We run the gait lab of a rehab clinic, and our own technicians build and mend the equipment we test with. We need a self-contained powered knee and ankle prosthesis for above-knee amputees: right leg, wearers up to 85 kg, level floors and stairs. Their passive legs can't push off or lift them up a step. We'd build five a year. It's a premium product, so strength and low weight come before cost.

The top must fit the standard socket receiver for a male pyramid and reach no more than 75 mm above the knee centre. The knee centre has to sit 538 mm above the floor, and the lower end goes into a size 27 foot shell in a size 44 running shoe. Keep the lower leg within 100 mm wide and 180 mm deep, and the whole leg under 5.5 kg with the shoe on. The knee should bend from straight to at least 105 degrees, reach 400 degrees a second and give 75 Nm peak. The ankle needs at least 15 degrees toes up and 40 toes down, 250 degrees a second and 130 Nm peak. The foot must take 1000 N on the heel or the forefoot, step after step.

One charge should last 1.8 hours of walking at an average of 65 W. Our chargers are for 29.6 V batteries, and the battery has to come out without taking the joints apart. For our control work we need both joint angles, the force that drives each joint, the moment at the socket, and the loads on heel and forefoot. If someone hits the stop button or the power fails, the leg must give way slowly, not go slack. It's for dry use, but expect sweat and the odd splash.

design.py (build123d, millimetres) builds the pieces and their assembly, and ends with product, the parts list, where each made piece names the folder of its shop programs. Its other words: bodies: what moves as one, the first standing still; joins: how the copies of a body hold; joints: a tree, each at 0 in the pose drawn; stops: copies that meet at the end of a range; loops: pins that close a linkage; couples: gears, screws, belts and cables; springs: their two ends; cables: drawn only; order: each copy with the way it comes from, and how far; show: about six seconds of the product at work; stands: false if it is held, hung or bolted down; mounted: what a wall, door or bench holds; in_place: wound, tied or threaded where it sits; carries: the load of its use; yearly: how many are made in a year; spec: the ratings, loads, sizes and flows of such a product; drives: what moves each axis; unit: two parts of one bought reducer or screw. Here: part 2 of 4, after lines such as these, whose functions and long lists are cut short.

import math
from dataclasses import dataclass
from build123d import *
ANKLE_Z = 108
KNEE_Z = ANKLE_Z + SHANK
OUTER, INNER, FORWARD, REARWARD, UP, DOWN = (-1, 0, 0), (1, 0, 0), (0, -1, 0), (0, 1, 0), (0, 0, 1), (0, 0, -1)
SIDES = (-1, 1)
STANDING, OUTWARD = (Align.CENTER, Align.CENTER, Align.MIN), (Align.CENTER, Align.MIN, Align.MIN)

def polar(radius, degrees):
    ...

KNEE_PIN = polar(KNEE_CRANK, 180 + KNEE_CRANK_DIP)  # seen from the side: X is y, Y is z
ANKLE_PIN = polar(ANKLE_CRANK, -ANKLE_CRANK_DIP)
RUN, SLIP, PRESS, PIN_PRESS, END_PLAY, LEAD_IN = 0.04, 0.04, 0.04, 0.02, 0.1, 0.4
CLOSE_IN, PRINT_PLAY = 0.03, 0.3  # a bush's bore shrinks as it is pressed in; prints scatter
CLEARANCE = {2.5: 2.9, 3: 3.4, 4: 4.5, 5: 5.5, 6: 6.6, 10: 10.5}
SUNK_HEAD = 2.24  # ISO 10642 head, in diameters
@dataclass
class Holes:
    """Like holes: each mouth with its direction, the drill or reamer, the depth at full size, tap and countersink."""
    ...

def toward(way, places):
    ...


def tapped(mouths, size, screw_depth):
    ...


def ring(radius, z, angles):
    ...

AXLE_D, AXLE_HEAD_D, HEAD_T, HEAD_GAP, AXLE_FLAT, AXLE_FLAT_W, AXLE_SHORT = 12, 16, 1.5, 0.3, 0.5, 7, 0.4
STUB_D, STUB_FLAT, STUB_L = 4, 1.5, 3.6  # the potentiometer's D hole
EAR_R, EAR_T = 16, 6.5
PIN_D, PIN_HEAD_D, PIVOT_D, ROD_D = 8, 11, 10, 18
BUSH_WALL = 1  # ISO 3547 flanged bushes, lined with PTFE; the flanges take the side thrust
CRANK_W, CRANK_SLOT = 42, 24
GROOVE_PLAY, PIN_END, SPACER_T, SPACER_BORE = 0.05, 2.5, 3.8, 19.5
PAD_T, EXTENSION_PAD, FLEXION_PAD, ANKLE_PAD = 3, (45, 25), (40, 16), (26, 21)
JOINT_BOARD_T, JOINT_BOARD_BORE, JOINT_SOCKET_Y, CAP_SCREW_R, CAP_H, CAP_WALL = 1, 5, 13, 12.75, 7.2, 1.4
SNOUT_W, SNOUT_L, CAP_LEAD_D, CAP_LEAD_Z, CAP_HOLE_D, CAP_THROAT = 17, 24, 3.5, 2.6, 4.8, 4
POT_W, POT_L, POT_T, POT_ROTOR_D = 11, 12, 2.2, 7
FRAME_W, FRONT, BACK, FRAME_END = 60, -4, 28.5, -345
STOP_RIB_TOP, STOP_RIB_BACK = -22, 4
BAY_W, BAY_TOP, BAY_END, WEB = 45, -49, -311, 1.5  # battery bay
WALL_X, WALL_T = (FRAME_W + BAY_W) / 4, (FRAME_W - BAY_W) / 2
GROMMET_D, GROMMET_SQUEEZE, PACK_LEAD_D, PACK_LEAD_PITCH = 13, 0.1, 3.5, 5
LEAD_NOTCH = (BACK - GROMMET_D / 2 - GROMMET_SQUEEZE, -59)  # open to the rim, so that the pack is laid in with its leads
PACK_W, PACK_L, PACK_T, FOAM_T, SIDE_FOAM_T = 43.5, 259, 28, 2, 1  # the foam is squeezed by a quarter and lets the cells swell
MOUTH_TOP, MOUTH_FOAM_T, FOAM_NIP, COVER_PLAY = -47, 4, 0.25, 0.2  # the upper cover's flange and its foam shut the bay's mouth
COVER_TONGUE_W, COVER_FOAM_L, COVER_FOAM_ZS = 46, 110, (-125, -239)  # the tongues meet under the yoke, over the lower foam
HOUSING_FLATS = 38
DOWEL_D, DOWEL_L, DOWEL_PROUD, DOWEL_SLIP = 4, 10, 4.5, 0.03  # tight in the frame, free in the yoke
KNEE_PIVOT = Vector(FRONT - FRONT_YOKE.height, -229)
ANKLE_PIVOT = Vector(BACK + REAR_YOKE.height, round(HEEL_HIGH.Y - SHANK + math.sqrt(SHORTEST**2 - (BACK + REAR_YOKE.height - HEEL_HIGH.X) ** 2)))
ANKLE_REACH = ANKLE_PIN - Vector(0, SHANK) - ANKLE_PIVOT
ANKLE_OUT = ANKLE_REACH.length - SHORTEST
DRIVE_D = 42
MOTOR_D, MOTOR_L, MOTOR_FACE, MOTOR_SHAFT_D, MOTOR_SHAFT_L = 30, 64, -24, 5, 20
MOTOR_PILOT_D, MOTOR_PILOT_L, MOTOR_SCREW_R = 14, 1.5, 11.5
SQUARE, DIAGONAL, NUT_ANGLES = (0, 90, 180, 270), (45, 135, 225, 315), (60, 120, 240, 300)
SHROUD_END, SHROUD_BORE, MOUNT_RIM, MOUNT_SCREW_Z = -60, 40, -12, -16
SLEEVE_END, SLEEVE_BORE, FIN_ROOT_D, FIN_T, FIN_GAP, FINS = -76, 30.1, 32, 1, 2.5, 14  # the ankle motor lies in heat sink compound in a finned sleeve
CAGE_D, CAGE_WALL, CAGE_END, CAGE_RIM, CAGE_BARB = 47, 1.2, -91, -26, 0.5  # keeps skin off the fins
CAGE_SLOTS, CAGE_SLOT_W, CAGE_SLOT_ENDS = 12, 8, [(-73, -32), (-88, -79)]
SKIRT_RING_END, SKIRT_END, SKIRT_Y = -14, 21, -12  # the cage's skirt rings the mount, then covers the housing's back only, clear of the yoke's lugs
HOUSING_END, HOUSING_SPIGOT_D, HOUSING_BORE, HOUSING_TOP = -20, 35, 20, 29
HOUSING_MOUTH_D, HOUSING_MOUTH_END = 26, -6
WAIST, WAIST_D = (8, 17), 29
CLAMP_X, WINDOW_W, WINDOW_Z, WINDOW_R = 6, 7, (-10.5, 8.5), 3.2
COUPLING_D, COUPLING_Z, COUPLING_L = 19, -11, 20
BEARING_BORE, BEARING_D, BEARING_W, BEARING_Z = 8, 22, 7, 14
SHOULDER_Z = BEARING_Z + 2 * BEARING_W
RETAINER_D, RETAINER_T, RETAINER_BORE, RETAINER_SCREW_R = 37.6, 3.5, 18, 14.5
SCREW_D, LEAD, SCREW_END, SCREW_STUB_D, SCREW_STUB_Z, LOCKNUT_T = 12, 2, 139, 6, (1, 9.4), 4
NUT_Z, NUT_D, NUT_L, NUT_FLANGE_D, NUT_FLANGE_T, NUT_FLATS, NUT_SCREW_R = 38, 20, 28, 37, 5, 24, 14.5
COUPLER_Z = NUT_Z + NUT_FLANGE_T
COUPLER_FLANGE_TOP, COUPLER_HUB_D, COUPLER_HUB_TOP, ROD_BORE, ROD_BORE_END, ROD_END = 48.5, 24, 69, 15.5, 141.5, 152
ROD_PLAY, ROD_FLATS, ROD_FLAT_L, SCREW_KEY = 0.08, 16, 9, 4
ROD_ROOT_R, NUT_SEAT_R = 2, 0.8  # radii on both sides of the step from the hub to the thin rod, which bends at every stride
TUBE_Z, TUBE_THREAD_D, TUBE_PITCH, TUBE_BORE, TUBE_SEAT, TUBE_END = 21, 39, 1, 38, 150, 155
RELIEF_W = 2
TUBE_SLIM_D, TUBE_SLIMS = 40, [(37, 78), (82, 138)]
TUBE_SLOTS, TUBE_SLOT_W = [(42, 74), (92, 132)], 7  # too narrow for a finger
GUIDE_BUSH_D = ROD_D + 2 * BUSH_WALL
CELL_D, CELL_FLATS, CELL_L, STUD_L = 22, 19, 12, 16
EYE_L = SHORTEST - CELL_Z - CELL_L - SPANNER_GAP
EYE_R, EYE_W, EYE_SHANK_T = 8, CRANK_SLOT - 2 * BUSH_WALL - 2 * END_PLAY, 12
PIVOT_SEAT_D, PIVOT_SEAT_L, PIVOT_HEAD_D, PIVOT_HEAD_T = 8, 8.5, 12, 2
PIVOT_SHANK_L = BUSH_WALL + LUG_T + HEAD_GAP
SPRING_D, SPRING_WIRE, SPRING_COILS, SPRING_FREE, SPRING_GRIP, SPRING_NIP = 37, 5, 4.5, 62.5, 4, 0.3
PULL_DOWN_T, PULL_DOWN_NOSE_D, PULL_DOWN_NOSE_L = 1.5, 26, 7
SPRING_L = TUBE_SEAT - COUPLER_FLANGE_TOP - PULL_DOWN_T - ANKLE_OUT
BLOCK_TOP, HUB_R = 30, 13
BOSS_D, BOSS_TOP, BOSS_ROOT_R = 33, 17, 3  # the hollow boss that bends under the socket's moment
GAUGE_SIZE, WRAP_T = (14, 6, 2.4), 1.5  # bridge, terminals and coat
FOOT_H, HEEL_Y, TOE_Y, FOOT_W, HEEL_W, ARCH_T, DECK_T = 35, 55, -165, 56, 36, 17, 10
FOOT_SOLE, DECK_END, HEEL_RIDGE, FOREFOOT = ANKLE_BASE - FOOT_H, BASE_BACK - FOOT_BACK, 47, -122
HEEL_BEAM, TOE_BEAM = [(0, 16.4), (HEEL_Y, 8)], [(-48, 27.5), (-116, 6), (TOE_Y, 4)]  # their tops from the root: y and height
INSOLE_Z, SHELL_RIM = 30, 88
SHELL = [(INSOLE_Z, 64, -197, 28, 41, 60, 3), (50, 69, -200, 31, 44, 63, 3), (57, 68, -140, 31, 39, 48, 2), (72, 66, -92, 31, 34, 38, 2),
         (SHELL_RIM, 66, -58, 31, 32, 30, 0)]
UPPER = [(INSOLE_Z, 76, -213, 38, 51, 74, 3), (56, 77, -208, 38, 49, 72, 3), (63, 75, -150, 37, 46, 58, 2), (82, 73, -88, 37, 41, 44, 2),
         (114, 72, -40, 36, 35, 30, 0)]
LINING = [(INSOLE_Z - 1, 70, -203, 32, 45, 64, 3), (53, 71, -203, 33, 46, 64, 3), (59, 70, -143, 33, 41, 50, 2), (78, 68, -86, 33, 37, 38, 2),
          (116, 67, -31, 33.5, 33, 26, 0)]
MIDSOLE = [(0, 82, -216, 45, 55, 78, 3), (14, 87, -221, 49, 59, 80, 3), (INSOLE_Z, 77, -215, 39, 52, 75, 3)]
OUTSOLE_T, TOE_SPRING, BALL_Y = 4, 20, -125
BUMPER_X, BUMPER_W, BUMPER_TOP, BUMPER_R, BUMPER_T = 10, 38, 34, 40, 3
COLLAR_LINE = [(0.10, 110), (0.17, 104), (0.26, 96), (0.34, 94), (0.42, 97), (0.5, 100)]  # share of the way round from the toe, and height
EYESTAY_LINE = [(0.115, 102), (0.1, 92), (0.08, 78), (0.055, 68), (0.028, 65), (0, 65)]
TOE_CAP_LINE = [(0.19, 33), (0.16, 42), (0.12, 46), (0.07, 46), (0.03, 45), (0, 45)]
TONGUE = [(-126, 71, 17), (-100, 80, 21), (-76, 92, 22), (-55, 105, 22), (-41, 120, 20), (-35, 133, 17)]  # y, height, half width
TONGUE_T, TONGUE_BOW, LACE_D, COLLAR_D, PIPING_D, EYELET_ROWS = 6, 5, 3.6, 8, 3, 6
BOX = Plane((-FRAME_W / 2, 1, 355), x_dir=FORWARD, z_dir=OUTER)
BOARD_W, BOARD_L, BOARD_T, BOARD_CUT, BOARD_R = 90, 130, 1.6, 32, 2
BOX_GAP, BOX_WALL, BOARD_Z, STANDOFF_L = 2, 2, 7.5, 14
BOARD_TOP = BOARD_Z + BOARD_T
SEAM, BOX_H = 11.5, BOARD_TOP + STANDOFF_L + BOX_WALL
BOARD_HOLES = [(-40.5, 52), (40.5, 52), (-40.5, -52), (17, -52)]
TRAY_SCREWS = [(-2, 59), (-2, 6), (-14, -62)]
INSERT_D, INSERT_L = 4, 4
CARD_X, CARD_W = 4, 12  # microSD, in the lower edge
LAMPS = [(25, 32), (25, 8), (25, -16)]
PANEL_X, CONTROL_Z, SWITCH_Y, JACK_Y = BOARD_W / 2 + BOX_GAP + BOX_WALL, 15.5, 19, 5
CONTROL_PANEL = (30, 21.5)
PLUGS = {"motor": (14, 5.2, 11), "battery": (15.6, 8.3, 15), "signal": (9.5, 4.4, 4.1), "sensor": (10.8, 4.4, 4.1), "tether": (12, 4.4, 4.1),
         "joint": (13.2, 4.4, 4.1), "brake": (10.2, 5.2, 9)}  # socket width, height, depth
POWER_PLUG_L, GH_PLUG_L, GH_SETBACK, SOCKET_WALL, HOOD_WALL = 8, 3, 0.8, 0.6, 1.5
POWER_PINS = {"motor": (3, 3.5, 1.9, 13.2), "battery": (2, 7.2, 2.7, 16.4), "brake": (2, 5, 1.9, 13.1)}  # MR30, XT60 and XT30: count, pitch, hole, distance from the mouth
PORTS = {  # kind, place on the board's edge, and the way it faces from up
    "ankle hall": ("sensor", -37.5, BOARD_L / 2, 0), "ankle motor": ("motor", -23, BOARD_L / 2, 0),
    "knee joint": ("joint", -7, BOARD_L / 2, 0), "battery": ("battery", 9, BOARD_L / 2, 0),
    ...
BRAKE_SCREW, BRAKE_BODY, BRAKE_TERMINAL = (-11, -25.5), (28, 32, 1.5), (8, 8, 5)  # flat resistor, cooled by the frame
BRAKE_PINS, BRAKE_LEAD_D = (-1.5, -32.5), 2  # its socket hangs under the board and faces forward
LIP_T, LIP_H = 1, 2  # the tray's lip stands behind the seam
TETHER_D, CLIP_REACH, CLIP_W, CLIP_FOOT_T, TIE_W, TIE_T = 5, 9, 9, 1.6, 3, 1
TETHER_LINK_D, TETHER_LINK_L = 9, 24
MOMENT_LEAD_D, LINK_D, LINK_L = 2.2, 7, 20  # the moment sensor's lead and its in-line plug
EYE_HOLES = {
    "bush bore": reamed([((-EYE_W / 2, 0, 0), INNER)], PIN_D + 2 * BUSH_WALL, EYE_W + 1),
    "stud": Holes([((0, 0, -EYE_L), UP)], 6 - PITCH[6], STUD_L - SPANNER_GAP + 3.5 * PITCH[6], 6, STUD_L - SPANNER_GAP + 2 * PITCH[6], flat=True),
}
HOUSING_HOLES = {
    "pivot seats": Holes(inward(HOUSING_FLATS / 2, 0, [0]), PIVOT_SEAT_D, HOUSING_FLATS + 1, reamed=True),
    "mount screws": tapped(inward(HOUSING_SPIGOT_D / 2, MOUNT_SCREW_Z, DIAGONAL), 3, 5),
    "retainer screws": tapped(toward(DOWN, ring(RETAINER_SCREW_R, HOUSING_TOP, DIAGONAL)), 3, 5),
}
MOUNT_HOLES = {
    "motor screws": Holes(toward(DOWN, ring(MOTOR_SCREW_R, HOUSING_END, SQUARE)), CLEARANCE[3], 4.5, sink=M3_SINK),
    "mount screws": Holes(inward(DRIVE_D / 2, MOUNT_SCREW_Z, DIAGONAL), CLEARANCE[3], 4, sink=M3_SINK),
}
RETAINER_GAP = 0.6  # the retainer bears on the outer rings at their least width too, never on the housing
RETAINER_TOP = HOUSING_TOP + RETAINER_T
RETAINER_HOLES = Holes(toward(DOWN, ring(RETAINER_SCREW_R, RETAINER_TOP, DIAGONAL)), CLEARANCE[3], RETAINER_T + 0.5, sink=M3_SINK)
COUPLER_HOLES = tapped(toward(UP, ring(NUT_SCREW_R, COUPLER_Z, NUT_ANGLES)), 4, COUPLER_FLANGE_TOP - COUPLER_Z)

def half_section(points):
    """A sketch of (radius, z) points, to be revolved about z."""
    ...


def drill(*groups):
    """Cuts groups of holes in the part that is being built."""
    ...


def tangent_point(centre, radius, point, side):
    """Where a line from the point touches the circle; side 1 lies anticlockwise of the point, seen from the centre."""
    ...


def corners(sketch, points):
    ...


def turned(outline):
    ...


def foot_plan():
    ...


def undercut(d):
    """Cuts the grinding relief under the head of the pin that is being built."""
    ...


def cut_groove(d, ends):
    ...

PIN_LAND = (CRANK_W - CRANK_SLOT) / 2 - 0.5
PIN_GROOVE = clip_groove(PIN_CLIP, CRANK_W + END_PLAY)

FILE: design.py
CRANK_PIN_OUTLINE = [(0, -HEAD_T), (PIN_HEAD_D / 2 - LEAD_IN, -HEAD_T), (PIN_HEAD_D / 2, LEAD_IN - HEAD_T), (PIN_HEAD_D / 2, 0), ((PIN_D - RUN) / 2, 0),
                     ((PIN_D - RUN) / 2, CRANK_W + PIN_END - LEAD_IN), (PIN_D / 2 - LEAD_IN, CRANK_W + PIN_END), (0, CRANK_W + PIN_END)]


def make_crank_pin():
    with BuildPart() as pin:
        revolve(half_section(CRANK_PIN_OUTLINE), Axis.Z)
        Cylinder((PIN_D + PIN_PRESS) / 2, PIN_LAND, align=STANDING)  # tight in one cheek, so that it turns in the bushes only
        undercut(PIN_D)
        cut_groove(*PIN_GROOVE)
    return pin.part


PIVOT_END = PIVOT_SHANK_L + PIVOT_SEAT_L
PIVOT_OUTLINE = [(0, -PIVOT_HEAD_T), (PIVOT_HEAD_D / 2 - LEAD_IN, -PIVOT_HEAD_T), (PIVOT_HEAD_D / 2, LEAD_IN - PIVOT_HEAD_T), (PIVOT_HEAD_D / 2, 0), ((PIVOT_D - RUN) / 2, 0),
                 ((PIVOT_D - RUN) / 2, PIVOT_SHANK_L - 0.3), (PIVOT_D / 2 - 0.3, PIVOT_SHANK_L), ((PIVOT_SEAT_D + PRESS) / 2, PIVOT_SHANK_L),
                 ((PIVOT_SEAT_D + PRESS) / 2, PIVOT_END - 0.6), (PIVOT_SEAT_D / 2 - 0.3, PIVOT_END), (0, PIVOT_END)]
PULLER_HOLE = tapped([((0, 0, -PIVOT_HEAD_T), UP)], 4, 4.5)


def make_pivot_pin():
    with BuildPart() as pin:
        revolve(half_section(PIVOT_OUTLINE), Axis.Z)
        drill(PULLER_HOLE)
    return pin.part


def flanged_bush(bore, flange_d, length):
    """z = 0 lies under the flange."""
    r, hole, end = (bore + PRESS) / 2 + BUSH_WALL, (bore + CLOSE_IN) / 2, length - BUSH_WALL
    return turned([(hole + 0.5, -BUSH_WALL), (flange_d / 2, -BUSH_WALL), (flange_d / 2, 0), (r, 0), (r, end - 0.6), (r - 0.3, end),
                   (hole + 0.3, end), (hole, end - 0.3), (hole, 0.5 - BUSH_WALL)])


def washer(bore, d, thickness):
    with BuildPart() as disc:
        with BuildSketch():
            Circle(d / 2)
            Circle(bore / 2, mode=Mode.SUBTRACT)
        extrude(amount=thickness)
    return disc.part


def pad(width, height, thickness, radius=1):
    with BuildPart() as slab:
        with BuildSketch():
            RectangleRounded(width, height, radius)
        extrude(amount=thickness)
    return slab.part


def make_extension_pad():
    return pad(*EXTENSION_PAD, PAD_T)


def make_knee_pad():
    return pad(*FLEXION_PAD, PAD_T)


def make_ankle_pad():
    return pad(*ANKLE_PAD, PAD_T)


# ================================================================ Drive unit: made pieces
THREAD_RELIEF_D = TUBE_THREAD_D - 1.5
HOUSING_OUTSIDE = [(HOUSING_SPIGOT_D / 2 - 0.5, HOUSING_END), ((HOUSING_SPIGOT_D - SLIP) / 2, HOUSING_END + 0.5), ((HOUSING_SPIGOT_D - SLIP) / 2, MOUNT_RIM), (DRIVE_D / 2, MOUNT_RIM),
                   (DRIVE_D / 2, TUBE_Z), (TUBE_THREAD_D / 2, TUBE_Z), (TUBE_THREAD_D / 2, HOUSING_TOP - 0.7), (TUBE_THREAD_D / 2 - 0.7, HOUSING_TOP)]
HOUSING_INSIDE = [(BEARING_D / 2 + LEAD_IN, HOUSING_TOP), (BEARING_D / 2, HOUSING_TOP - LEAD_IN), (BEARING_D / 2, BEARING_Z), (HOUSING_BORE / 2, BEARING_Z)]
HOUSING_MOUTH = [(HOUSING_MOUTH_D / 2, HOUSING_END), (HOUSING_MOUTH_D / 2, HOUSING_MOUTH_END), (HOUSING_BORE / 2, HOUSING_MOUTH_END)]
HOUSING_GROOVES = [(WAIST_D, *WAIST), (THREAD_RELIEF_D, TUBE_Z, TUBE_Z + RELIEF_W)]


def make_drive_housing():
    with BuildPart() as housing:
        revolve(half_section(HOUSING_OUTSIDE + HOUSING_INSIDE + HOUSING_MOUTH[::-1]), Axis.Z)
        for d, low, high in HOUSING_GROOVES:
            revolve(half_section([(d / 2, low), (DRIVE_D, low), (DRIVE_D, high), (d / 2, high)]), Axis.Z, mode=Mode.SUBTRACT)
        with BuildSketch(Plane.XY.offset(MOUNT_RIM)):  # flats for the pivot bushes
            Circle(DRIVE_D)
            Rectangle(HOUSING_FLATS, 3 * DRIVE_D, mode=Mode.SUBTRACT)
        extrude(amount=WAIST[0] - MOUNT_RIM, mode=Mode.SUBTRACT)
        with BuildSketch(Plane.XZ), Locations((CLAMP_X, sum(WINDOW_Z) / 2)):  # a key reaches the coupling through these, a finger doesn't
            RectangleRounded(WINDOW_W, WINDOW_Z[1] - WINDOW_Z[0], WINDOW_R)
        extrude(amount=DRIVE_D, both=True, mode=Mode.SUBTRACT)
        drill(*HOUSING_HOLES.values())
    return housing.part


MOUNT_OUTSIDE = [(DRIVE_D / 2 - LEAD_IN, SHROUD_END), (DRIVE_D / 2, SHROUD_END + LEAD_IN), (DRIVE_D / 2, MOUNT_RIM - END_PLAY)]
MOUNT_SOCKET = [(HOUSING_SPIGOT_D / 2 + LEAD_IN, MOUNT_RIM - END_PLAY), (HOUSING_SPIGOT_D / 2, MOUNT_RIM - END_PLAY - LEAD_IN), (HOUSING_SPIGOT_D / 2, HOUSING_END),
                (MOTOR_PILOT_D / 2, HOUSING_END), (MOTOR_PILOT_D / 2, MOTOR_FACE)]
MOUNT_SHROUD = [(SHROUD_BORE / 2, MOTOR_FACE), (SHROUD_BORE / 2, SHROUD_END + LEAD_IN), (SHROUD_BORE / 2 + LEAD_IN, SHROUD_END)]


def make_motor_mount():
    with BuildPart() as mount:
        revolve(half_section(MOUNT_OUTSIDE + MOUNT_SOCKET + MOUNT_SHROUD), Axis.Z)
        drill(*MOUNT_HOLES.values())
    return mount.part


SLEEVE_OUTSIDE = [(DRIVE_D / 2 - LEAD_IN, SLEEVE_END), (DRIVE_D / 2, SLEEVE_END + LEAD_IN), MOUNT_OUTSIDE[-1]]
SLEEVE_INSIDE = [(SLEEVE_BORE / 2, MOTOR_FACE), (SLEEVE_BORE / 2, SLEEVE_END + LEAD_IN), (SLEEVE_BORE / 2 + LEAD_IN, SLEEVE_END)]
FIN_GAPS = [(SLEEVE_END + k * (FIN_T + FIN_GAP) - FIN_GAP, SLEEVE_END + k * (FIN_T + FIN_GAP)) for k in range(1, FINS + 1)]


def make_finned_motor_mount():
    with BuildPart() as mount:
        revolve(half_section(SLEEVE_OUTSIDE + MOUNT_SOCKET + SLEEVE_INSIDE), Axis.Z)
        with BuildSketch(Plane.XZ), Locations(*[(FIN_ROOT_D / 2, low) for low, _ in FIN_GAPS]):
            Rectangle(DRIVE_D / 2, FIN_GAP, align=Align.MIN)
        revolve(axis=Axis.Z, mode=Mode.SUBTRACT)
        drill(*MOUNT_HOLES.values())
    return mount.part


def make_motor_guard():
    """A cage that hugs the first fin and stops on it, and snaps with its split rim into the last gap."""
    outer, inner, fin, edge = CAGE_D / 2, CAGE_D / 2 - CAGE_WALL, DRIVE_D / 2, 2
    clear, catch = fin + PRINT_PLAY, FIN_GAPS[-1][0] + PRINT_PLAY
    rim = [(outer, CAGE_RIM - edge / 2), (inner, CAGE_RIM), (inner, SKIRT_END), (clear, SKIRT_END), (clear, FIN_GAPS[-1][1]), (fin - CAGE_BARB, catch + CAGE_BARB), (fin - CAGE_BARB, catch), (inner, catch)]
    seat = [(inner, SLEEVE_END + edge), (fin, SLEEVE_END + FIN_T), (fin, SLEEVE_END), (fin - edge, SLEEVE_END), (fin - edge, SLEEVE_END - CAGE_WALL), (inner, SLEEVE_END - CAGE_WALL)]
    cap = [(inner, CAGE_END + edge + CAGE_WALL / 2), (outer - edge - CAGE_WALL / 2, CAGE_END + CAGE_WALL), (0, CAGE_END + CAGE_WALL), (0, CAGE_END), (outer - edge, CAGE_END), (outer, CAGE_END + edge)]
    with BuildPart() as guard:
        revolve(half_section(rim + seat + cap), Axis.Z)
        with BuildSketch(*[Plane.YZ.rotated((0, 0, 360 * k / CAGE_SLOTS)).offset(MOTOR_D / 2) for k in range(CAGE_SLOTS)]):
            for low, high in CAGE_SLOT_ENDS:
                with Locations((0, (low + high) / 2)):
                    RectangleRounded(CAGE_SLOT_W, high - low, edge)
        extrude(amount=outer, mode=Mode.SUBTRACT)
        with Locations((0, 0, CAGE_END + edge)):  # the split, which passes the motor's leads
            Box(CAGE_D, CAGE_SLOT_W, -CAGE_END, align=(Align.MAX, Align.CENTER, Align.MIN), mode=Mode.SUBTRACT)
        with Locations((0, SKIRT_Y, SKIRT_RING_END)):  # the skirt's opening for the yoke
            Box(CAGE_D, CAGE_D, CAGE_D, align=OUTWARD, mode=Mode.SUBTRACT)
    return guard.part


RETAINER_OUTLINE = [(RETAINER_BORE / 2, SHOULDER_Z), (BEARING_D / 2 - 0.3, SHOULDER_Z), ((BEARING_D - SLIP) / 2, SHOULDER_Z + 0.3), ((BEARING_D - SLIP) / 2, HOUSING_TOP + RETAINER_GAP),
                    (RETAINER_D / 2, HOUSING_TOP + RETAINER_GAP), (RETAINER_D / 2, RETAINER_TOP), (RETAINER_BORE / 2, RETAINER_TOP)]


def make_bearing_retainer():
    with BuildPart() as retainer:
        revolve(half_section(RETAINER_OUTLINE), Axis.Z)
        drill(RETAINER_HOLES)
    return retainer.part


TUBE_OUTSIDE = [(DRIVE_D / 2, TUBE_Z),
                *[p for low, high in TUBE_SLIMS for p in ((DRIVE_D / 2, low), (TUBE_SLIM_D / 2, low + 1), (TUBE_SLIM_D / 2, high - 1), (DRIVE_D / 2, high))],
                (DRIVE_D / 2, TUBE_SEAT - SPRING_GRIP), (DRIVE_D / 2 - 1, TUBE_END - 4), (DRIVE_D / 2 - 4, TUBE_END)]
TUBE_NOSE = [(GUIDE_BUSH_D / 2 + LEAD_IN, TUBE_END), (GUIDE_BUSH_D / 2, TUBE_END - LEAD_IN), (GUIDE_BUSH_D / 2, TUBE_SEAT)]
SPRING_SEAT = [((SPRING_D - SPRING_NIP) / 2, TUBE_SEAT), ((SPRING_D - SPRING_NIP) / 2, TUBE_SEAT - SPRING_GRIP), (TUBE_BORE / 2, TUBE_SEAT - SPRING_GRIP - 1.5)]  # grips the end coil
TUBE_RELIEF = (TUBE_THREAD_D + 0.2, HOUSING_TOP, HOUSING_TOP + RELIEF_W)


def make_guide_tube():
    relief_d, low, high = TUBE_RELIEF
    with BuildPart() as tube:
        revolve(half_section(TUBE_OUTSIDE + TUBE_NOSE + SPRING_SEAT + [(TUBE_BORE / 2, high), (relief_d / 2, high), (relief_d / 2, low),
                                                                       (TUBE_THREAD_D / 2, low), (TUBE_THREAD_D / 2, TUBE_Z)]), Axis.Z)
        with BuildSketch(Plane.XZ):
            for low, high in TUBE_SLOTS:
                with Locations((0, (low + high) / 2)):
                    SlotOverall(high - low, TUBE_SLOT_W, rotation=90)
        extrude(amount=DRIVE_D, both=True, mode=Mode.SUBTRACT)
    return tube.part


ROD_ROOT, NUT_SEAT_CORNER = ((ROD_D - ROD_PLAY) / 2, COUPLER_HUB_TOP), (NUT_D / 2, NUT_Z + NUT_L + 0.3)
COUPLER_OUTSIDE = [(NUT_FLANGE_D / 2, COUPLER_Z), (NUT_FLANGE_D / 2, COUPLER_FLANGE_TOP), ((COUPLER_HUB_D - ROD_PLAY) / 2, COUPLER_FLANGE_TOP),
                   ((COUPLER_HUB_D - ROD_PLAY) / 2, COUPLER_HUB_TOP - 1), (ROD_ROOT[0] + ROD_ROOT_R, COUPLER_HUB_TOP), ROD_ROOT,
                   ((ROD_D - ROD_PLAY) / 2, ROD_END - 1), (ROD_D / 2 - 0.6, ROD_END)]
NUT_SEAT = [((NUT_D + SLIP) / 2 + LEAD_IN, COUPLER_Z), (NUT_D / 2, COUPLER_Z + LEAD_IN), NUT_SEAT_CORNER, (ROD_BORE / 2, NUT_SEAT_CORNER[1])]
SCREW_WAY = Holes([((0, 0, COUPLER_Z), UP)], ROD_BORE, ROD_BORE_END - COUPLER_Z)
STUD_HOLE = tapped([((0, 0, ROD_END), DOWN)], 6, ROD_END - ROD_BORE_END)


def make_nut_coupler():
    with BuildPart() as coupler:
        with BuildSketch(Plane.XZ) as section:
            Polygon(*COUPLER_OUTSIDE, (0, ROD_END), (0, NUT_SEAT_CORNER[1]), *NUT_SEAT[::-1], align=None)
            fillet(corners(section, [ROD_ROOT]), ROD_ROOT_R)
            fillet(corners(section, [NUT_SEAT_CORNER]), NUT_SEAT_R)
        revolve(axis=Axis.Z)
        with BuildSketch(Plane.XY.offset(ROD_END)):  # a spanner holds the rod against the jam nut
            Circle(ROD_D)
            Rectangle(ROD_FLATS, 3 * ROD_D, mode=Mode.SUBTRACT)
        extrude(amount=-ROD_FLAT_L, mode=Mode.SUBTRACT)
        drill(SCREW_WAY, STUD_HOLE, COUPLER_HOLES)
    return coupler.part


def make_rod_eye():
    feet = [(s * EYE_SHANK_T / 2, -EYE_L) for s in SIDES]
    cheeks = [tangent_point((0, 0), EYE_R, foot, s) for foot, s in zip(feet, SIDES)]
    with BuildPart() as eye:
        with BuildSketch(Plane.YZ):
            with BuildLine():
                Polyline(cheeks[0], *feet, cheeks[1])
                ThreePointArc(cheeks[1], (0, EYE_R), cheeks[0])
            make_face()
        extrude(amount=EYE_W / 2, both=True)
        drill(*EYE_HOLES.values())
    return eye.part


PULL_DOWN_BORE, PULL_DOWN_END = COUPLER_HUB_D - ROD_PLAY - PRESS, PULL_DOWN_T + PULL_DOWN_NOSE_L
PULL_DOWN_OUTLINE = [(PULL_DOWN_BORE / 2, LEAD_IN), (PULL_DOWN_BORE / 2 + LEAD_IN, 0), (NUT_FLANGE_D / 2, 0), (NUT_FLANGE_D / 2, PULL_DOWN_T), (PULL_DOWN_NOSE_D / 2, PULL_DOWN_T),
                     (PULL_DOWN_NOSE_D / 2, PULL_DOWN_END - 2), (PULL_DOWN_NOSE_D / 2 - 0.6, PULL_DOWN_END), (PULL_DOWN_BORE / 2, PULL_DOWN_END)]


def make_spring_pull_down():
    return turned(PULL_DOWN_OUTLINE)


def make_ankle_spring():
    return washer(SPRING_D - 2 * SPRING_WIRE, SPRING_D, SPRING_L)


# ================================================================ Drive unit: bought pieces
MAGNET_D, MAGNET_Z, MOTOR_TAIL = 15, (-50, -10), -58


def make_motor_stator():
    shaft, gap = MOTOR_SHAFT_D / 2 + 0.02, 0.5
    with BuildPart() as stator:
        revolve(half_section([(0, -MOTOR_L), (MOTOR_D / 2 - 1, -MOTOR_L), (MOTOR_D / 2, 1 - MOTOR_L), (MOTOR_D / 2, 0), ((MOTOR_PILOT_D - SLIP) / 2, 0),
                              ((MOTOR_PILOT_D - SLIP) / 2, MOTOR_PILOT_L), (shaft, MOTOR_PILOT_L), (shaft, MAGNET_Z[1] + 0.05), (MAGNET_D / 2 + gap, MAGNET_Z[1] + 0.05),
                              (MAGNET_D / 2 + gap, MAGNET_Z[0] - 0.05), (shaft, MAGNET_Z[0] - 0.05), (shaft, MOTOR_TAIL - gap), (0, MOTOR_TAIL - gap)]), Axis.Z)
        drill(Holes(toward(DOWN, ring(MOTOR_SCREW_R, 0, SQUARE)), 3, 5.5))
    return stator.part


def make_motor_rotor():
    r = MOTOR_SHAFT_D / 2
    return turned([(0, MOTOR_TAIL), (r, MOTOR_TAIL), (r, MAGNET_Z[0]), (MAGNET_D / 2, MAGNET_Z[0]), (MAGNET_D / 2, MAGNET_Z[1]), (r, MAGNET_Z[1]),
                   (r, MOTOR_SHAFT_L - LEAD_IN), (r - LEAD_IN, MOTOR_SHAFT_L), (0, MOTOR_SHAFT_L)])


def make_beam_coupling():
    hub = 6
    with BuildPart() as coupling:
        revolve(half_section([(MOTOR_SHAFT_D / 2, 0), (COUPLING_D / 2, 0), (COUPLING_D / 2, COUPLING_L), (SCREW_STUB_D / 2, COUPLING_L),
                              (SCREW_STUB_D / 2, COUPLING_L - hub), (4, COUPLING_L - hub), (4, hub), (MOTOR_SHAFT_D / 2, hub)]), Axis.Z)
        with BuildSketch(*[Plane.XY.offset(hub + 1 + 1.4 * turn) for turn in range(5)]):  # the helical cut as rings
            Circle(COUPLING_D)
            Circle(5.5, mode=Mode.SUBTRACT)
        extrude(amount=0.4, mode=Mode.SUBTRACT)
        with Locations((CLAMP_X, 0, hub / 2), (CLAMP_X, 0, COUPLING_L - hub / 2)):  # clamp slits, and the sockets of their screws
            Box(2 * CLAMP_X, 0.6, hub, mode=Mode.SUBTRACT)
            with Locations(Pos(Y=-3) * Rot(X=90)):
                Cylinder(2, COUPLING_D, align=STANDING, mode=Mode.SUBTRACT)
    return coupling.part


def make_ball_screw():
    low, high = SCREW_STUB_Z
    with BuildPart() as spindle:  # the ball track is left plain
        revolve(half_section([(0, low), (SCREW_STUB_D / 2 - LEAD_IN, low), (SCREW_STUB_D / 2, low + LEAD_IN), (SCREW_STUB_D / 2, high), (BEARING_BORE / 2 - LEAD_IN, high),
                              (BEARING_BORE / 2, high + LEAD_IN), (BEARING_BORE / 2, SHOULDER_Z), (SCREW_D / 2, SHOULDER_Z), (SCREW_D / 2, SCREW_END - 0.6),
                              (SCREW_D / 2 - 0.6, SCREW_END), (0, SCREW_END)]), Axis.Z)
        with BuildSketch(Plane.XY.offset(SCREW_END)):  # a key through the rod holds it against the locknut
            RegularPolygon(SCREW_KEY / 2, 6, major_radius=False)
        extrude(amount=-SCREW_KEY, mode=Mode.SUBTRACT)
    return spindle.part


def make_ball_nut():
    with BuildPart() as nut:
        with BuildSketch():
            Circle(NUT_FLANGE_D / 2)
            Rectangle(NUT_FLATS, 2 * NUT_FLANGE_D, mode=Mode.INTERSECT)
            with Locations(*ring(NUT_SCREW_R, 0, NUT_ANGLES)):
                Circle(CLEARANCE[4] / 2, mode=Mode.SUBTRACT)
        extrude(amount=NUT_FLANGE_T)
        Cylinder((NUT_D - SLIP) / 2, NUT_L, align=STANDING)
        chamfer(nut.edges().sort_by(Axis.Z)[-1], 0.6)
        Hole((SCREW_D + RUN) / 2)
    return nut.part


def make_bearing_inner_ring():
    return washer(BEARING_BORE, 12.5, BEARING_W)


def make_bearing_outer_ring():
    """With its balls and shields."""
    r, shield, land, edge = BEARING_D / 2, 6.3, 9, 0.3
    return turned([(shield, edge), (land, edge), (land, 0), (r - edge, 0), (r, edge), (r, BEARING_W - edge), (r - edge, BEARING_W), (land, BEARING_W),
                   (land, BEARING_W - edge), (shield, BEARING_W - edge)])


def make_load_cell():
    r = CELL_D / 2
    with BuildPart() as cell:
        revolve(half_section([(0, -STUD_L), (2.4, -STUD_L), (3, 0.6 - STUD_L), (3, 0), (r - 1, 0), (r, 1), (r, CELL_L - 1), (r - 1, CELL_L), (3, CELL_L),
                              (3, CELL_L + STUD_L - 0.6), (2.4, CELL_L + STUD_L), (0, CELL_L + STUD_L)]), Axis.Z)
        with BuildSketch():
            Circle(CELL_D)
            Rectangle(3 * CELL_D, CELL_FLATS, mode=Mode.SUBTRACT)
        extrude(amount=CELL_L, mode=Mode.SUBTRACT)
    return cell.part


# ================================================================ Sensors, battery and electronics
def make_joint_board():
    with BuildPart() as board:
        with BuildSketch():
            Circle(EAR_R)
            Circle(JOINT_BOARD_BORE / 2, mode=Mode.SUBTRACT)
            with GridLocations(2 * CAP_SCREW_R, 0, 2, 1):
                Circle(CLEARANCE[2.5] / 2, mode=Mode.SUBTRACT)
        extrude(amount=JOINT_BOARD_T)
    return board.part


def make_sensor_spacer():
    """Rings the axle's clip, between the fork's ear and the joint board."""
    with BuildPart() as spacer:
        with BuildSketch():
            Circle(EAR_R)
            Circle(SPACER_BORE / 2, mode=Mode.SUBTRACT)
            with GridLocations(2 * CAP_SCREW_R, 0, 2, 1):
                Circle(CLEARANCE[2.5] / 2, mode=Mode.SUBTRACT)
        extrude(amount=SPACER_T)
    return spacer.part


def make_potentiometer():
    with BuildPart() as body:
        with BuildSketch():
            RectangleRounded(POT_W, POT_L, 2)
            Circle(POT_ROTOR_D / 2 + 0.03, mode=Mode.SUBTRACT)
        extrude(amount=POT_T)
    return body.part


def make_potentiometer_rotor():
    with BuildPart() as rotor:
        with BuildSketch(Plane.XY.offset(0.2)):
            Circle(POT_ROTOR_D / 2)
            with BuildSketch(mode=Mode.SUBTRACT):
                Circle(STUB_D / 2)
                split(bisect_by=Plane.YZ.offset(STUB_FLAT), keep=Keep.BOTTOM)
        extrude(amount=POT_T - 0.2)
    return rotor.part

def make_sensor_cap():
    """Its snout points along Y, and closes over the plugged lead."""
    room = CAP_H - CAP_WALL
    with BuildPart() as cap:
        with BuildSketch():
            Circle(EAR_R)
            RectangleRounded(SNOUT_W, SNOUT_L, 3, align=(Align.CENTER, Align.MIN))
        extrude(amount=CAP_H)
        chamfer(cap.edges().group_by(Axis.Z)[-1], 0.8)
        with BuildSketch():
            Circle(EAR_R - CAP_WALL)
            RectangleRounded(SNOUT_W - 2 * CAP_WALL, SNOUT_L - CAP_WALL, 3 - CAP_WALL, align=(Align.CENTER, Align.MIN))
            with GridLocations(2 * CAP_SCREW_R, 0, 2, 1):
                Circle(3, mode=Mode.SUBTRACT)
        extrude(amount=room, mode=Mode.SUBTRACT)
        with BuildSketch(Plane.XZ), Locations((0, CAP_LEAD_Z)):  # a keyhole for the grommet
            Circle(CAP_HOLE_D / 2)
            Rectangle(CAP_THROAT, CAP_LEAD_Z, align=(Align.CENTER, Align.MAX))
        extrude(amount=-SNOUT_L, mode=Mode.SUBTRACT)
        width, height, _ = PLUGS["sensor"]
        Box(width, EAR_R, height, align=(Align.CENTER, Align.MAX, Align.MIN), mode=Mode.SUBTRACT)  # for the gauges' plug
        with GridLocations(2 * CAP_SCREW_R, 0, 2, 1):
            Hole(CLEARANCE[2.5] / 2)
    return cap.part


def make_cap_grommet():
    """Grips the lead's sheath; z = 0 is the snout's outer face."""
    bore, seat, lip = CAP_LEAD_D / 2, CAP_HOLE_D / 2 + GROMMET_SQUEEZE, 0.6
    return turned([(bore, lip), (seat + lip, lip), (seat + lip, 0), (seat, 0), (seat, -CAP_WALL), (seat + lip, -CAP_WALL), (seat, -CAP_WALL - lip), (bore, -CAP_WALL - lip)])


def make_gauge_bridge():
    return pad(*GAUGE_SIZE)


def make_moment_bridge():
    """Wrapped round the boss, from its front over the outer side to its back."""
    with BuildPart() as bridge:
        with BuildSketch(Plane.YZ), Locations((BOSS_D / 2, 0)):
            Rectangle(WRAP_T, GAUGE_SIZE[1], align=(Align.MIN, Align.CENTER))
        revolve(axis=Axis.Z, revolution_arc=180)
    return bridge.part


def make_battery_pack():
    """Two stacks of four cells, end to end in one sleeve."""
    with BuildPart() as pack:
        with BuildSketch(), GridLocations(0, PACK_L / 2 + 1, 1, 2):
            RectangleRounded(PACK_W, PACK_L / 2 - 1, 3)
        extrude(amount=PACK_T)
        fillet(pack.edges().filter_by(Plane.XY), 1.5)
        with Locations((0, 0, PACK_T / 2)):
            Box(PACK_W - 3, 10, PACK_T - 2)
    return pack.part


def make_battery_foam():
    return pad(PACK_W - 8, PACK_L - 20, FOAM_T, 3)


def make_cover_foam():
    return pad(PACK_W, COVER_FOAM_L, FOAM_T, 3)


def make_mouth_foam():
    return pad(BAY_W + 2 * FOAM_NIP, BACK - STOP_RIB_BACK, MOUTH_FOAM_T)


def make_battery_side_foam():
    return pad(PACK_T - 2, PACK_L - 36, SIDE_FOAM_T, 3)


def make_battery_end_foam():
    return pad(PACK_W - 8, PACK_T - 2, FOAM_T)


def make_grommet():
    """Slides into the notch with a lip on each side of the wall; the cover bears on its flat."""
    lip, inner_lip_t = 1.5, 0.7
    with BuildPart() as grommet:
        for z, thickness, grow in ((-lip, lip, lip), (0, WALL_T, 0), (WALL_T, inner_lip_t, lip)):
            with BuildSketch(Plane.XY.offset(z)):
                Circle(GROMMET_D / 2 + grow)
                Rectangle(GROMMET_D + 2 * grow, BACK - LEAD_NOTCH[0], align=(Align.CENTER, Align.MIN))
            extrude(amount=thickness)
        with GridLocations(PACK_LEAD_PITCH, 0, 2, 1):
            Hole(PACK_LEAD_D / 2)
    return grommet.part


BOARD_CORNERS = [(-BOARD_W / 2, -BOARD_L / 2), (BOARD_W / 2 - BOARD_CUT, -BOARD_L / 2), (BOARD_W / 2, BOARD_CUT - BOARD_L / 2), (BOARD_W / 2, BOARD_L / 2), (-BOARD_W / 2, BOARD_L / 2)]


def board_outline(margin=0, z=0):
    with BuildSketch(Plane.XY.offset(z)) as outline:
        Polygon(*BOARD_CORNERS, align=None)
        fillet(outline.vertices(), BOARD_R)
        if margin:
            offset(amount=margin)
    return outline.sketch


def make_main_board():
    with BuildPart() as board:
        extrude(board_outline(), amount=BOARD_T)
        with Locations(*BOARD_HOLES):
            Hole(1.6)
        for name, (kind, *_) in PORTS.items():
            if kind in POWER_PINS:
                count, pitch, d, setback = POWER_PINS[kind]
                with Locations(port(name) * Pos(Y=-setback)), GridLocations(pitch, 0, count, 1):
                    Hole(d / 2)
        count, pitch, d, _ = POWER_PINS["brake"]
        with Locations(BRAKE_PINS), GridLocations(0, pitch, 1, count):
            Hole(d / 2)
    return board.part


def port(name):
    """A socket's mouth in the box: on the board's top at its edge, facing +Y."""
    kind, x, y, turn = PORTS[name]
    return Pos(x, y, BOARD_TOP) * Rot(Z=turn) * Pos(Y=0 if kind in POWER_PINS else -GH_SETBACK)


BRAKE_PORT = Pos(*BRAKE_PINS, BOARD_Z) * Rot(Z=-90) * Rot(Y=180) * Pos(Y=POWER_PINS["brake"][-1])


def plug_length(kind):
    return POWER_PLUG_L if kind in POWER_PINS else GH_PLUG_L


def cut_ports():
    for name, (kind, *_) in PORTS.items():
        width, height, _ = PLUGS[kind]
        reach = POWER_PLUG_L + PRINT_PLAY if kind in POWER_PINS else GH_SETBACK + BOX_GAP + BOX_WALL
        with Locations(port(name)):
            Box(width, reach, height, align=OUTWARD, mode=Mode.SUBTRACT)


def make_board_tray():
    with BuildPart() as tray:
        extrude(board_outline(BOX_GAP + BOX_WALL), amount=SEAM)
        chamfer(tray.edges().group_by(Axis.Z)[0], 1)
        extrude(board_outline(BOX_GAP, BOX_WALL), amount=SEAM, mode=Mode.SUBTRACT)
        with BuildPart():  # the lip, on a ledge, with a gap at the panel
            extrude(board_outline(BOX_GAP + BOX_WALL / 2, SEAM), amount=-LIP_T)
            extrude(board_outline(BOX_GAP - PRINT_PLAY, SEAM), amount=LIP_H)
            extrude(board_outline(BOX_GAP - PRINT_PLAY - LIP_T, SEAM), amount=LIP_H, both=True, mode=Mode.SUBTRACT)
            with Locations((PANEL_X, (SWITCH_Y + JACK_Y) / 2, SEAM)):
                Box(2 * (BOX_GAP + BOX_WALL), CONTROL_PANEL[0], 2 * LIP_H, mode=Mode.SUBTRACT)
        with Locations((PANEL_X - BOX_WALL / 2, (SWITCH_Y + JACK_Y) / 2, SEAM)):  # the panel for switch and charging socket
            Box(BOX_WALL, CONTROL_PANEL[0], CONTROL_PANEL[1] - SEAM, align=STANDING)
        with BuildSketch(Plane.YZ.offset(PANEL_X)):
            for y, d in ((SWITCH_Y, 6 + PRINT_PLAY), (JACK_Y, 8 + PRINT_PLAY)):
                with Locations((y, CONTROL_Z)):
                    Circle(d / 2)
        extrude(amount=-BOX_WALL, mode=Mode.SUBTRACT)
        with Locations(*[(x, y, BOX_WALL) for x, y in BOARD_HOLES]):
            Cylinder(INSERT_D + 0.5, BOARD_Z - BOX_WALL, align=STANDING)
        drill(Holes(toward(DOWN, [(x, y, BOARD_Z) for x, y in BOARD_HOLES]), INSERT_D, INSERT_L + 1, flat=True))
        with Locations(*TRAY_SCREWS):
            Hole(CLEARANCE[3] / 2)
        with BuildSketch(), Locations(BRAKE_SCREW):  # the brake resistor lies on the frame itself
            RectangleRounded(BRAKE_BODY[0] + 2, BRAKE_BODY[1] + 2, 1)
        extrude(amount=BOX_WALL, mode=Mode.SUBTRACT)
        with Locations(BRAKE_PORT * Pos(0, POWER_PLUG_L + PRINT_PLAY, BOARD_Z - BOX_WALL)):  # a rib between its leads keeps the resistor's plug in
            Box(HOOD_WALL, 2 * BOX_WALL, 2 * BOX_WALL, align=(Align.CENTER, Align.MIN, Align.MAX))
        with Locations((CARD_X, -BOARD_L / 2 - BOX_GAP - BOX_WALL / 2, BOARD_TOP)):
            Box(CARD_W, 3 * BOX_WALL, SEAM, align=STANDING, mode=Mode.SUBTRACT)
        cut_ports()
    return tray.part


def make_board_guard():
    inside = BOX_H - BOX_WALL
    with BuildPart() as guard:
        extrude(board_outline(BOX_GAP + BOX_WALL, SEAM), amount=BOX_H - SEAM)
        fillet(guard.edges().group_by(Axis.Z)[-1], BOX_H - CONTROL_PANEL[1] - 0.5)
        extrude(board_outline(BOX_GAP, SEAM), amount=inside - SEAM, mode=Mode.SUBTRACT)
        with Locations((PANEL_X, (SWITCH_Y + JACK_Y) / 2, 0)):
            Box(3 * BOX_WALL, CONTROL_PANEL[0] + 0.6, CONTROL_PANEL[1] + 0.3, align=STANDING, mode=Mode.SUBTRACT)
        with BuildSketch(Plane.XY.offset(inside)), Locations(*BOARD_HOLES):  # collars that find the standoffs
            Circle(4.8)
            Circle(3.5, mode=Mode.SUBTRACT)
        extrude(amount=-2)
        with Locations(*BOARD_HOLES):
            Hole(CLEARANCE[3] / 2)
        with Locations(*LAMPS):
            Hole((3 + PRINT_PLAY) / 2)
        for name, (kind, *_) in PORTS.items():  # a hood hooks behind each power plug, so that a snagged lead can't draw it
            if kind in POWER_PINS:
                (width, height, _), length, low = PLUGS[kind], POWER_PLUG_L + PRINT_PLAY + HOOD_WALL - BOX_GAP, SEAM - BOARD_TOP
                with Locations(port(name) * Pos(0, BOX_GAP, low)):
                    Box(width + 2 * HOOD_WALL, length, height + HOOD_WALL - low, align=OUTWARD)
                    Box(width - 2 * (HOOD_WALL + PRINT_PLAY), length, height - low, align=OUTWARD, mode=Mode.SUBTRACT)
        cut_ports()
    return guard.part


def socket(kind):
    width, height, depth = PLUGS[kind]
    with BuildPart() as shell:
        Box(width, depth, height, align=(Align.CENTER, Align.MAX, Align.MIN))
        with Locations((0, 0, SOCKET_WALL)):
            Box(width - 2 * SOCKET_WALL, depth / 2, height - 2 * SOCKET_WALL, align=(Align.CENTER, Align.MAX, Align.MIN), mode=Mode.SUBTRACT)
    return shell.part


def plug(kind):
    width, height, depth = PLUGS[kind]
    with BuildPart() as grip:
        with Locations((0, 0, SOCKET_WALL)):
            Box(width - 2 * SOCKET_WALL, depth / 2, height - 2 * SOCKET_WALL, align=(Align.CENTER, Align.MAX, Align.MIN))
        with BuildSketch(Plane.XZ), Locations((0, height / 2)):
            RectangleRounded(width - SOCKET_WALL, height - SOCKET_WALL, 0.8)
        extrude(amount=-plug_length(kind))
    return grip.part


def make_power_switch():
    """Panel face at z = 0. Its lever moves only when the sleeve is pulled."""
    with BuildPart() as switch:
        revolve(half_section([(0, -BOX_WALL), (3, -BOX_WALL), (3, 4), (1.8, 4), (1.8, 7), (2.5, 8), (2.5, 11), (1.5, 12), (0, 12)]), Axis.Z)
        with Locations((0, 0, -BOX_WALL - 5)):
            Box(13, 8, 10)
            with Locations((-4.5, 0, -7), (4.5, 0, -7)):
                Box(0.8, 2, 4)
    return switch.part


def make_charge_socket():
    """Panel face at z = 0; takes a 5.5 x 2.1 barrel plug."""
    return turned([(0, -13), (3.25, -13), (3.25, -8), (4, -8), (4, 0), (5, 0), (5, 1.5), (4.5, 2), (2.8, 2), (2.8, -7), (1, -7), (1, 0), (0, 0)])


def make_light_pipe():
    return turned([(0, -14), (1.4, -14), (1.4, -BOX_WALL), (1.47, -BOX_WALL + 0.3), (1.47, 0), (2, 0), (1.6, 0.8), (0, 1)])


def make_brake_resistor():
    """The screw stands on z; the leads leave a potted corner toward +X."""
    with BuildPart() as resistor:
        Box(*BRAKE_BODY, align=STANDING)
        with Locations((BRAKE_BODY[0] / 2, BRAKE_BODY[1] / 2)):
            Box(*BRAKE_TERMINAL, align=(Align.MAX, Align.MAX, Align.MIN))
        Hole(CLEARANCE[3] / 2)
    return resistor.part


def clip_loop(d):
    return -CLIP_REACH, d / 2 + 1.2


def cable_clip(d):
    """The screw stands on z; the loop lies toward -X."""
    with BuildPart() as clip:
        with BuildSketch(Plane.XZ):
            with Locations((3.5, 0)):
                Rectangle(CLIP_REACH + 3.5, CLIP_FOOT_T, align=(Align.MAX, Align.MIN))
            with Locations(clip_loop(d)):
                Circle(clip_loop(d)[1])
                Circle(d / 2, mode=Mode.SUBTRACT)
        extrude(amount=CLIP_W / 2, both=True)
        Hole(CLEARANCE[3] / 2)
    return clip.part


def cable_tie(post_d, lead_d):
    """A strap round a post on z and a lead that lies against it toward +X."""
    with BuildPart() as tie:
        with BuildSketch():
            for grow, mode in ((TIE_T, Mode.ADD), (0, Mode.SUBTRACT)):
                big, small, apart = post_d / 2 + grow, lead_d / 2 + grow, Vector((post_d + lead_d) / 2, 0)
                angle = math.degrees(math.acos((big - small) / apart.X))
                with BuildLine():
                    ThreePointArc(polar(big, angle), (-big, 0), polar(big, -angle))
                    ThreePointArc(apart + polar(small, -angle), apart + (small, 0), apart + polar(small, angle))
                    for s in SIDES:
                        Line(polar(big, s * angle), apart + polar(small, s * angle))
                make_face(mode=mode)
        extrude(amount=TIE_W / 2, both=True)
    return tie.part


def make_lead_coupler():
    r, half = LINK_D / 2, LINK_L / 2
    return turned([(0, -half), (r - 1.2, -half), (r, 4 - half), (r, half - 4), (r - 1.2, half), (0, half)])


def make_tether_coupler():
    """z = 0 is the shoulder under its boot, which lies in the clip."""
    r, boot = TETHER_LINK_D / 2, TETHER_D / 2
    return turned([(0, -TETHER_LINK_L), (boot, -TETHER_LINK_L), (r, 5 - TETHER_LINK_L), (r, -2), (r - 1, 0), (boot, 0), (boot, CLIP_W + 2), (0, CLIP_W + 2)])


# ================================================================ Foot shell and shoe
def footprint(z, heel, toe, rear, fore, nose, shift, grow=0):
    """The outline of a right foot at one level: from the toe past ball and heel, and back on the outer side."""
    heel, toe, rear, fore, nose = heel + grow, toe - grow, rear + grow, fore + grow, nose + grow
    stations = [((shift, toe), (fore, 0)), ((fore, toe + nose), (0, nose)), ((rear, heel - rear), (0, rear)), ((0, heel), (-rear, 0)),
                ((-rear, heel - rear), (0, -rear)), ((-fore, toe + nose), (0, -nose)), ((shift, toe), (fore, 0))]
    return Edge.make_spline([Vector(*p, z) for p, _ in stations], [Vector(t) * 1.65 for _, t in stations], parameters=list(range(len(stations))), scale=False)


def smoothed(levels):
    """The levels with their corners cut, so that a loft flows through them."""
    for _ in range(3):
        levels = [levels[0], *[[u + (v - u) * share for u, v in zip(a, b)] for a, b in zip(levels, levels[1:]) for share in (0.25, 0.75)], levels[-1]]
    return levels


def read_off(rows, value):
    """The row whose first number is the value, between the given rows."""
    low, high = next((a, b) for a, b in zip(rows, rows[1:]) if value <= b[0] + 1e-6)
    return [a + (b - a) * (value - low[0]) / (high[0] - low[0]) for a, b in zip(low, high)]


def footprints(levels, count=14):
    """Sections at even steps along the toe's line."""
    rows = [[0, *levels[0]]]
    for level in smoothed(levels)[1:]:
        rows.append([rows[-1][0] + math.hypot(level[0] - rows[-1][1], level[2] - rows[-1][3]), *level])
    return [Face(Wire([footprint(*read_off(rows, rows[-1][0] * k / (count - 1))[1:])])) for k in range(count)]


def on_upper(line, grow=0):
    """Points on the shoe's inner side and, in the same order, on its outer side."""
    return [[footprint(*read_off(smoothed(UPPER), z), grow) @ abs(end - share) for share, z in line] for end in (0, 1)]


def make_foot_shell():
    floor = ANKLE_Z + FOOT_SOLE
    lip_y, lip_z = HEEL_Y - 2, floor + 9
    with BuildPart() as shell:
        loft(footprints(SHELL))
        with BuildPart(mode=Mode.SUBTRACT):  # the room for the foot, with a lip over its heel
            with BuildSketch(Plane.YZ):
                Polygon((TOE_Y, floor), (HEEL_Y, floor), (HEEL_Y, lip_z), (lip_y, lip_z), (lip_y, SHELL_RIM), (-30, SHELL_RIM),
                        *[(y, floor + z + gap) for (y, z), gap in zip(TOE_BEAM, (12, 1, 0))], align=None)
            extrude(amount=FOOT_W, both=True)
            extrude(foot_plan(), amount=SHELL_RIM, mode=Mode.INTERSECT)
        with BuildSketch(Plane.XY.offset(lip_z + 4)), Locations((0, 5)):  # the mouth
            RectangleRounded(58, 106, 22)
        extrude(amount=SHELL_RIM, mode=Mode.SUBTRACT)
    return shell.part


def tread(lift):
    """Seen from the side: all that lies under the sole's rocker line, raised by lift."""
    heel, toe = MIDSOLE[0][1] + 5, MIDSOLE[0][2] - 5
    with BuildSketch(Plane.YZ) as under:
        with BuildLine():
            Polyline((toe, TOE_SPRING + lift), (toe, -5), (heel, -5), (heel, lift), (BALL_Y, lift))
            TangentArc((BALL_Y, lift), (toe, TOE_SPRING + lift), tangent=(-1, 0))
        make_face()
    return under.sketch


def toe_bumper():
    _, _, toe, *_, shift = MIDSOLE[0]
    with BuildPart() as bumper:
        with BuildSketch(), Locations((shift, toe + BUMPER_R)):
            Circle(BUMPER_R + BUMPER_T)
            Circle(BUMPER_R - BUMPER_T, mode=Mode.SUBTRACT)
            Rectangle(3 * BUMPER_R, 2 * BUMPER_R, align=(Align.CENTER, Align.MAX), mode=Mode.INTERSECT)
        extrude(amount=BUMPER_TOP)
        with BuildSketch(Plane.XZ), Locations((BUMPER_X, 0)):
            RectangleRounded(BUMPER_W, 2 * BUMPER_TOP - 1, 12)
        extrude(amount=300, mode=Mode.INTERSECT)
    return bumper.part


def make_shoe_outsole():
    with BuildPart() as outsole:
        extrude(footprints(MIDSOLE)[0], amount=INSOLE_Z, dir=UP)
        extrude(tread(OUTSOLE_T), amount=100, both=True, mode=Mode.INTERSECT)
        add(toe_bumper())
        extrude(tread(0), amount=100, both=True, mode=Mode.SUBTRACT)
    return outsole.part


def make_shoe_midsole():
    with BuildPart() as midsole:
        loft(footprints(MIDSOLE, 5))
        extrude(tread(OUTSOLE_T), amount=100, both=True, mode=Mode.SUBTRACT)
        add(toe_bumper(), mode=Mode.SUBTRACT)
    return midsole.part


def tongue_plane(share):
    """Across the tongue, that share of the way up it: X across, Y outward."""
    spine = Edge.make_spline([Vector(0, y, z) for y, z, _ in TONGUE])
    return Plane(spine @ share, x_dir=OUTER, z_dir=spine % share)


def make_shoe_tongue():
    rim = [polar(1, angle) for angle in range(0, 360, 45)]
    with BuildPart() as tongue:
        for k, (_, _, half) in enumerate(TONGUE):
            with BuildSketch(tongue_plane(k / (len(TONGUE) - 1))):
                make_face(Edge.make_spline([Vector(half * p.X, TONGUE_T / 2 * p.Y + 1 - TONGUE_BOW * p.X**2) for p in rim], periodic=True, parameters=list(range(len(rim) + 1))))
        loft()
    return tongue.part


def make_shoe_upper():
    edge = [(p.Y, p.Z - COLLAR_D / 4) for p in on_upper(COLLAR_LINE)[0]]
    (first_y, first_z), (last_y, last_z), top = edge[0], edge[-1], LINING[-1][0] + 5
    with BuildPart() as upper:
        loft(footprints(UPPER))
        loft(footprints(LINING), mode=Mode.SUBTRACT)
        with BuildSketch(Plane.YZ):
            Polygon(*edge, (last_y + 10, last_z), (last_y + 10, top), (first_y - 40, top), (first_y - 40, first_z), align=None)
        extrude(amount=100, both=True, mode=Mode.SUBTRACT)
    return upper.part


def cord(points, d):
    path = Edge.make_spline([Vector(p) for p in points])
    with BuildPart() as strand:
        with BuildSketch(Plane(path @ 0, z_dir=path % 0)):
            Circle(d / 2)
        sweep(path=path)
    return strand.part


def seam(line, d, grow=0):
    inner, outer = on_upper(line, grow)
    return cord(inner + outer[-2::-1], d)


def make_shoe_collar():
    return seam(COLLAR_LINE, COLLAR_D, 1.5)


def make_eyestay_piping():
    return seam(EYESTAY_LINE, PIPING_D, 1)


def make_toe_cap_piping():
    return seam(TOE_CAP_LINE, PIPING_D, 1)


def make_shoe_lace():
    points = []
    for row in range(EYELET_ROWS):
        side, share, step = -SIDES[row % 2], 0.08 + 0.6 * row / EYELET_ROWS, 0.6 / EYELET_ROWS
        points += [tongue_plane(share + along * step).from_local_coords((side * x, y)) for along, x, y in ((-0.35, 15, 3), (0, 21, -0.5), (0.35, 15, 3))]
        points.append(tongue_plane(share + step / 2).from_local_coords((0, 5.5)))
    bow_and_end = [(-22, -53, 112), (-46, -62, 98), (-50, -84, 76), (-36, -92, 84), (-16, -72, 105), (4, -60, 114), (28, -72, 104), (48, -104, 76), (56, -124, 56)]
    return cord(points + bow_and_end, LACE_D)


def make_lace_end():
    return cord([(-10, -57, 112), (-7, -54, 127), (2, -53, 142), (13, -53, 154)], LACE_D)


# ================================================================ Standard parts
def screw(size, length, head, key, key_depth):
    """head: its outline from the shank outward and up."""
    r, top = size / 2, head[-1][1]
    with BuildPart() as bolt:
        revolve(half_section([(0, -length), (0.78 * r, -length), (r, 0.12 * size - length), *head, (0, top)]), Axis.Z)
        with BuildSketch(Plane.XY.offset(top)):
            RegularPolygon(key / 2, 6, major_radius=False)
        extrude(amount=-key_depth, mode=Mode.SUBTRACT)
    return bolt.part


def cap_screw(size, length):
    d, key = {4: (7, 3), 5: (8.5, 4), 6: (10, 5), 10: (16, 8)}[size]  # ISO 4762
    return screw(size, length, [(size / 2, 0), (d / 2, 0), (d / 2, 0.9 * size), (0.45 * d, size)], key, 0.55 * size)


def button_screw(size, length):
    d, high, key = {2.5: (4.7, 1.4, 1.5), 3: (5.7, 1.65, 2), 4: (7.6, 2.2, 2.5)}[size]  # ISO 7380
    return screw(size, length, [(size / 2, 0), (d / 2, 0), (d / 2, 0.15 * high), (0.455 * d, 0.4 * high), (0.21 * d, high)], key, 0.65 * high)


def sunk_screw(size, length):
    return screw(size, length, [(size / 2, -(SUNK_HEAD - 1) * size / 2), (SUNK_HEAD * size / 2, 0)], 2, 0.45 * size)  # ISO 10642


def set_screw(size, length):
    return screw(size, length, [(size / 2, 0)], size / 2, size / 2)  # ISO 4026


def hex_nut(size, flats, thickness):
    with BuildPart() as nut:  # ISO 4035
        with BuildSketch():
            RegularPolygon(flats / 2, 6, major_radius=False)
        extrude(amount=thickness)
        revolve(half_section([(size / 2, 0), (0.48 * flats, 0), (0.6 * flats, 0.25 * thickness), (0.6 * flats, 0.75 * thickness), (0.48 * flats, thickness),
                              (size / 2, thickness)]), Axis.Z, mode=Mode.INTERSECT)
    return nut.part


def dowel(d):
    r, edge = d / 2, d / 10
    return turned([(0, 0), (r - edge, 0), (r, edge), (r, DOWEL_L - edge), (r - edge, DOWEL_L), (0, DOWEL_L)])  # ISO 2338


def e_clip(groove_d, d, thickness):
    with BuildPart() as clip:  # DIN 6799
        with BuildSketch():
            Circle(d / 2)
            Circle(groove_d / 2, mode=Mode.SUBTRACT)
            Rectangle(d, 0.85 * groove_d, align=(Align.MIN, Align.CENTER), mode=Mode.SUBTRACT)
        extrude(amount=thickness)
    return clip.part


def make_insert():
    return turned([(1.5, -INSERT_L), (INSERT_D / 2, -INSERT_L), (INSERT_D / 2, 0), (1.5, 0)])


def make_standoff():
    with BuildPart() as standoff:
        with BuildSketch():
            RegularPolygon(2.75, 6, major_radius=False)
        extrude(amount=STANDOFF_L)
        Cylinder(1.5, 6, align=(Align.CENTER, Align.CENTER, Align.MAX))
        drill(Holes([((0, 0, STANDOFF_L), DOWN)], 3, 8))
    return standoff.part


# ================================================================ Places
KNEE, ANKLE, IN_BOX = Pos(Z=KNEE_Z), Pos(Z=ANKLE_Z), BOX.location
DRIVES = [KNEE * Plane((0, pivot.X, pivot.Y), x_dir=INNER, z_dir=(0, reach.X, reach.Y)).location
          for pivot, reach in ((KNEE_PIVOT, KNEE_PIN - KNEE_PIVOT), (ANKLE_PIVOT, ANKLE_REACH))]
RODS = [DRIVES[0], DRIVES[1] * Pos(Z=ANKLE_OUT)]
YOKES = [KNEE * Pos(0, KNEE_PIVOT.X, KNEE_PIVOT.Y), KNEE * Pos(0, ANKLE_PIVOT.X, ANKLE_PIVOT.Y) * Rot(Z=180)]
CRANK_PINS = [KNEE * Pos(0, KNEE_PIN.X, KNEE_PIN.Y), ANKLE * Pos(0, ANKLE_PIN.X, ANKLE_PIN.Y)]
FORKS = [(KNEE, FRAME_W), (ANKLE, CRANK_W)]
AXLES = [joint * Plane((width / 2 + HEAD_GAP, 0, 0), x_dir=flat, z_dir=OUTER).location for (joint, width), flat in zip(FORKS, (UP, FORWARD))]
CAPS = [joint * Plane((-width / 2 - SPACER_T, 0, 0), x_dir=way, z_dir=OUTER).location for (joint, width), way in zip(FORKS, (REARWARD, FORWARD))]  # both snouts point at the box
CAP_PORTS = {kind: Rot(Z=turn) * Pos(0, JOINT_SOCKET_Y, JOINT_BOARD_T) for kind, turn in (("joint", 0), ("sensor", 180))}
SENSOR = KNEE * Pos(Z=BLOCK_TOP)
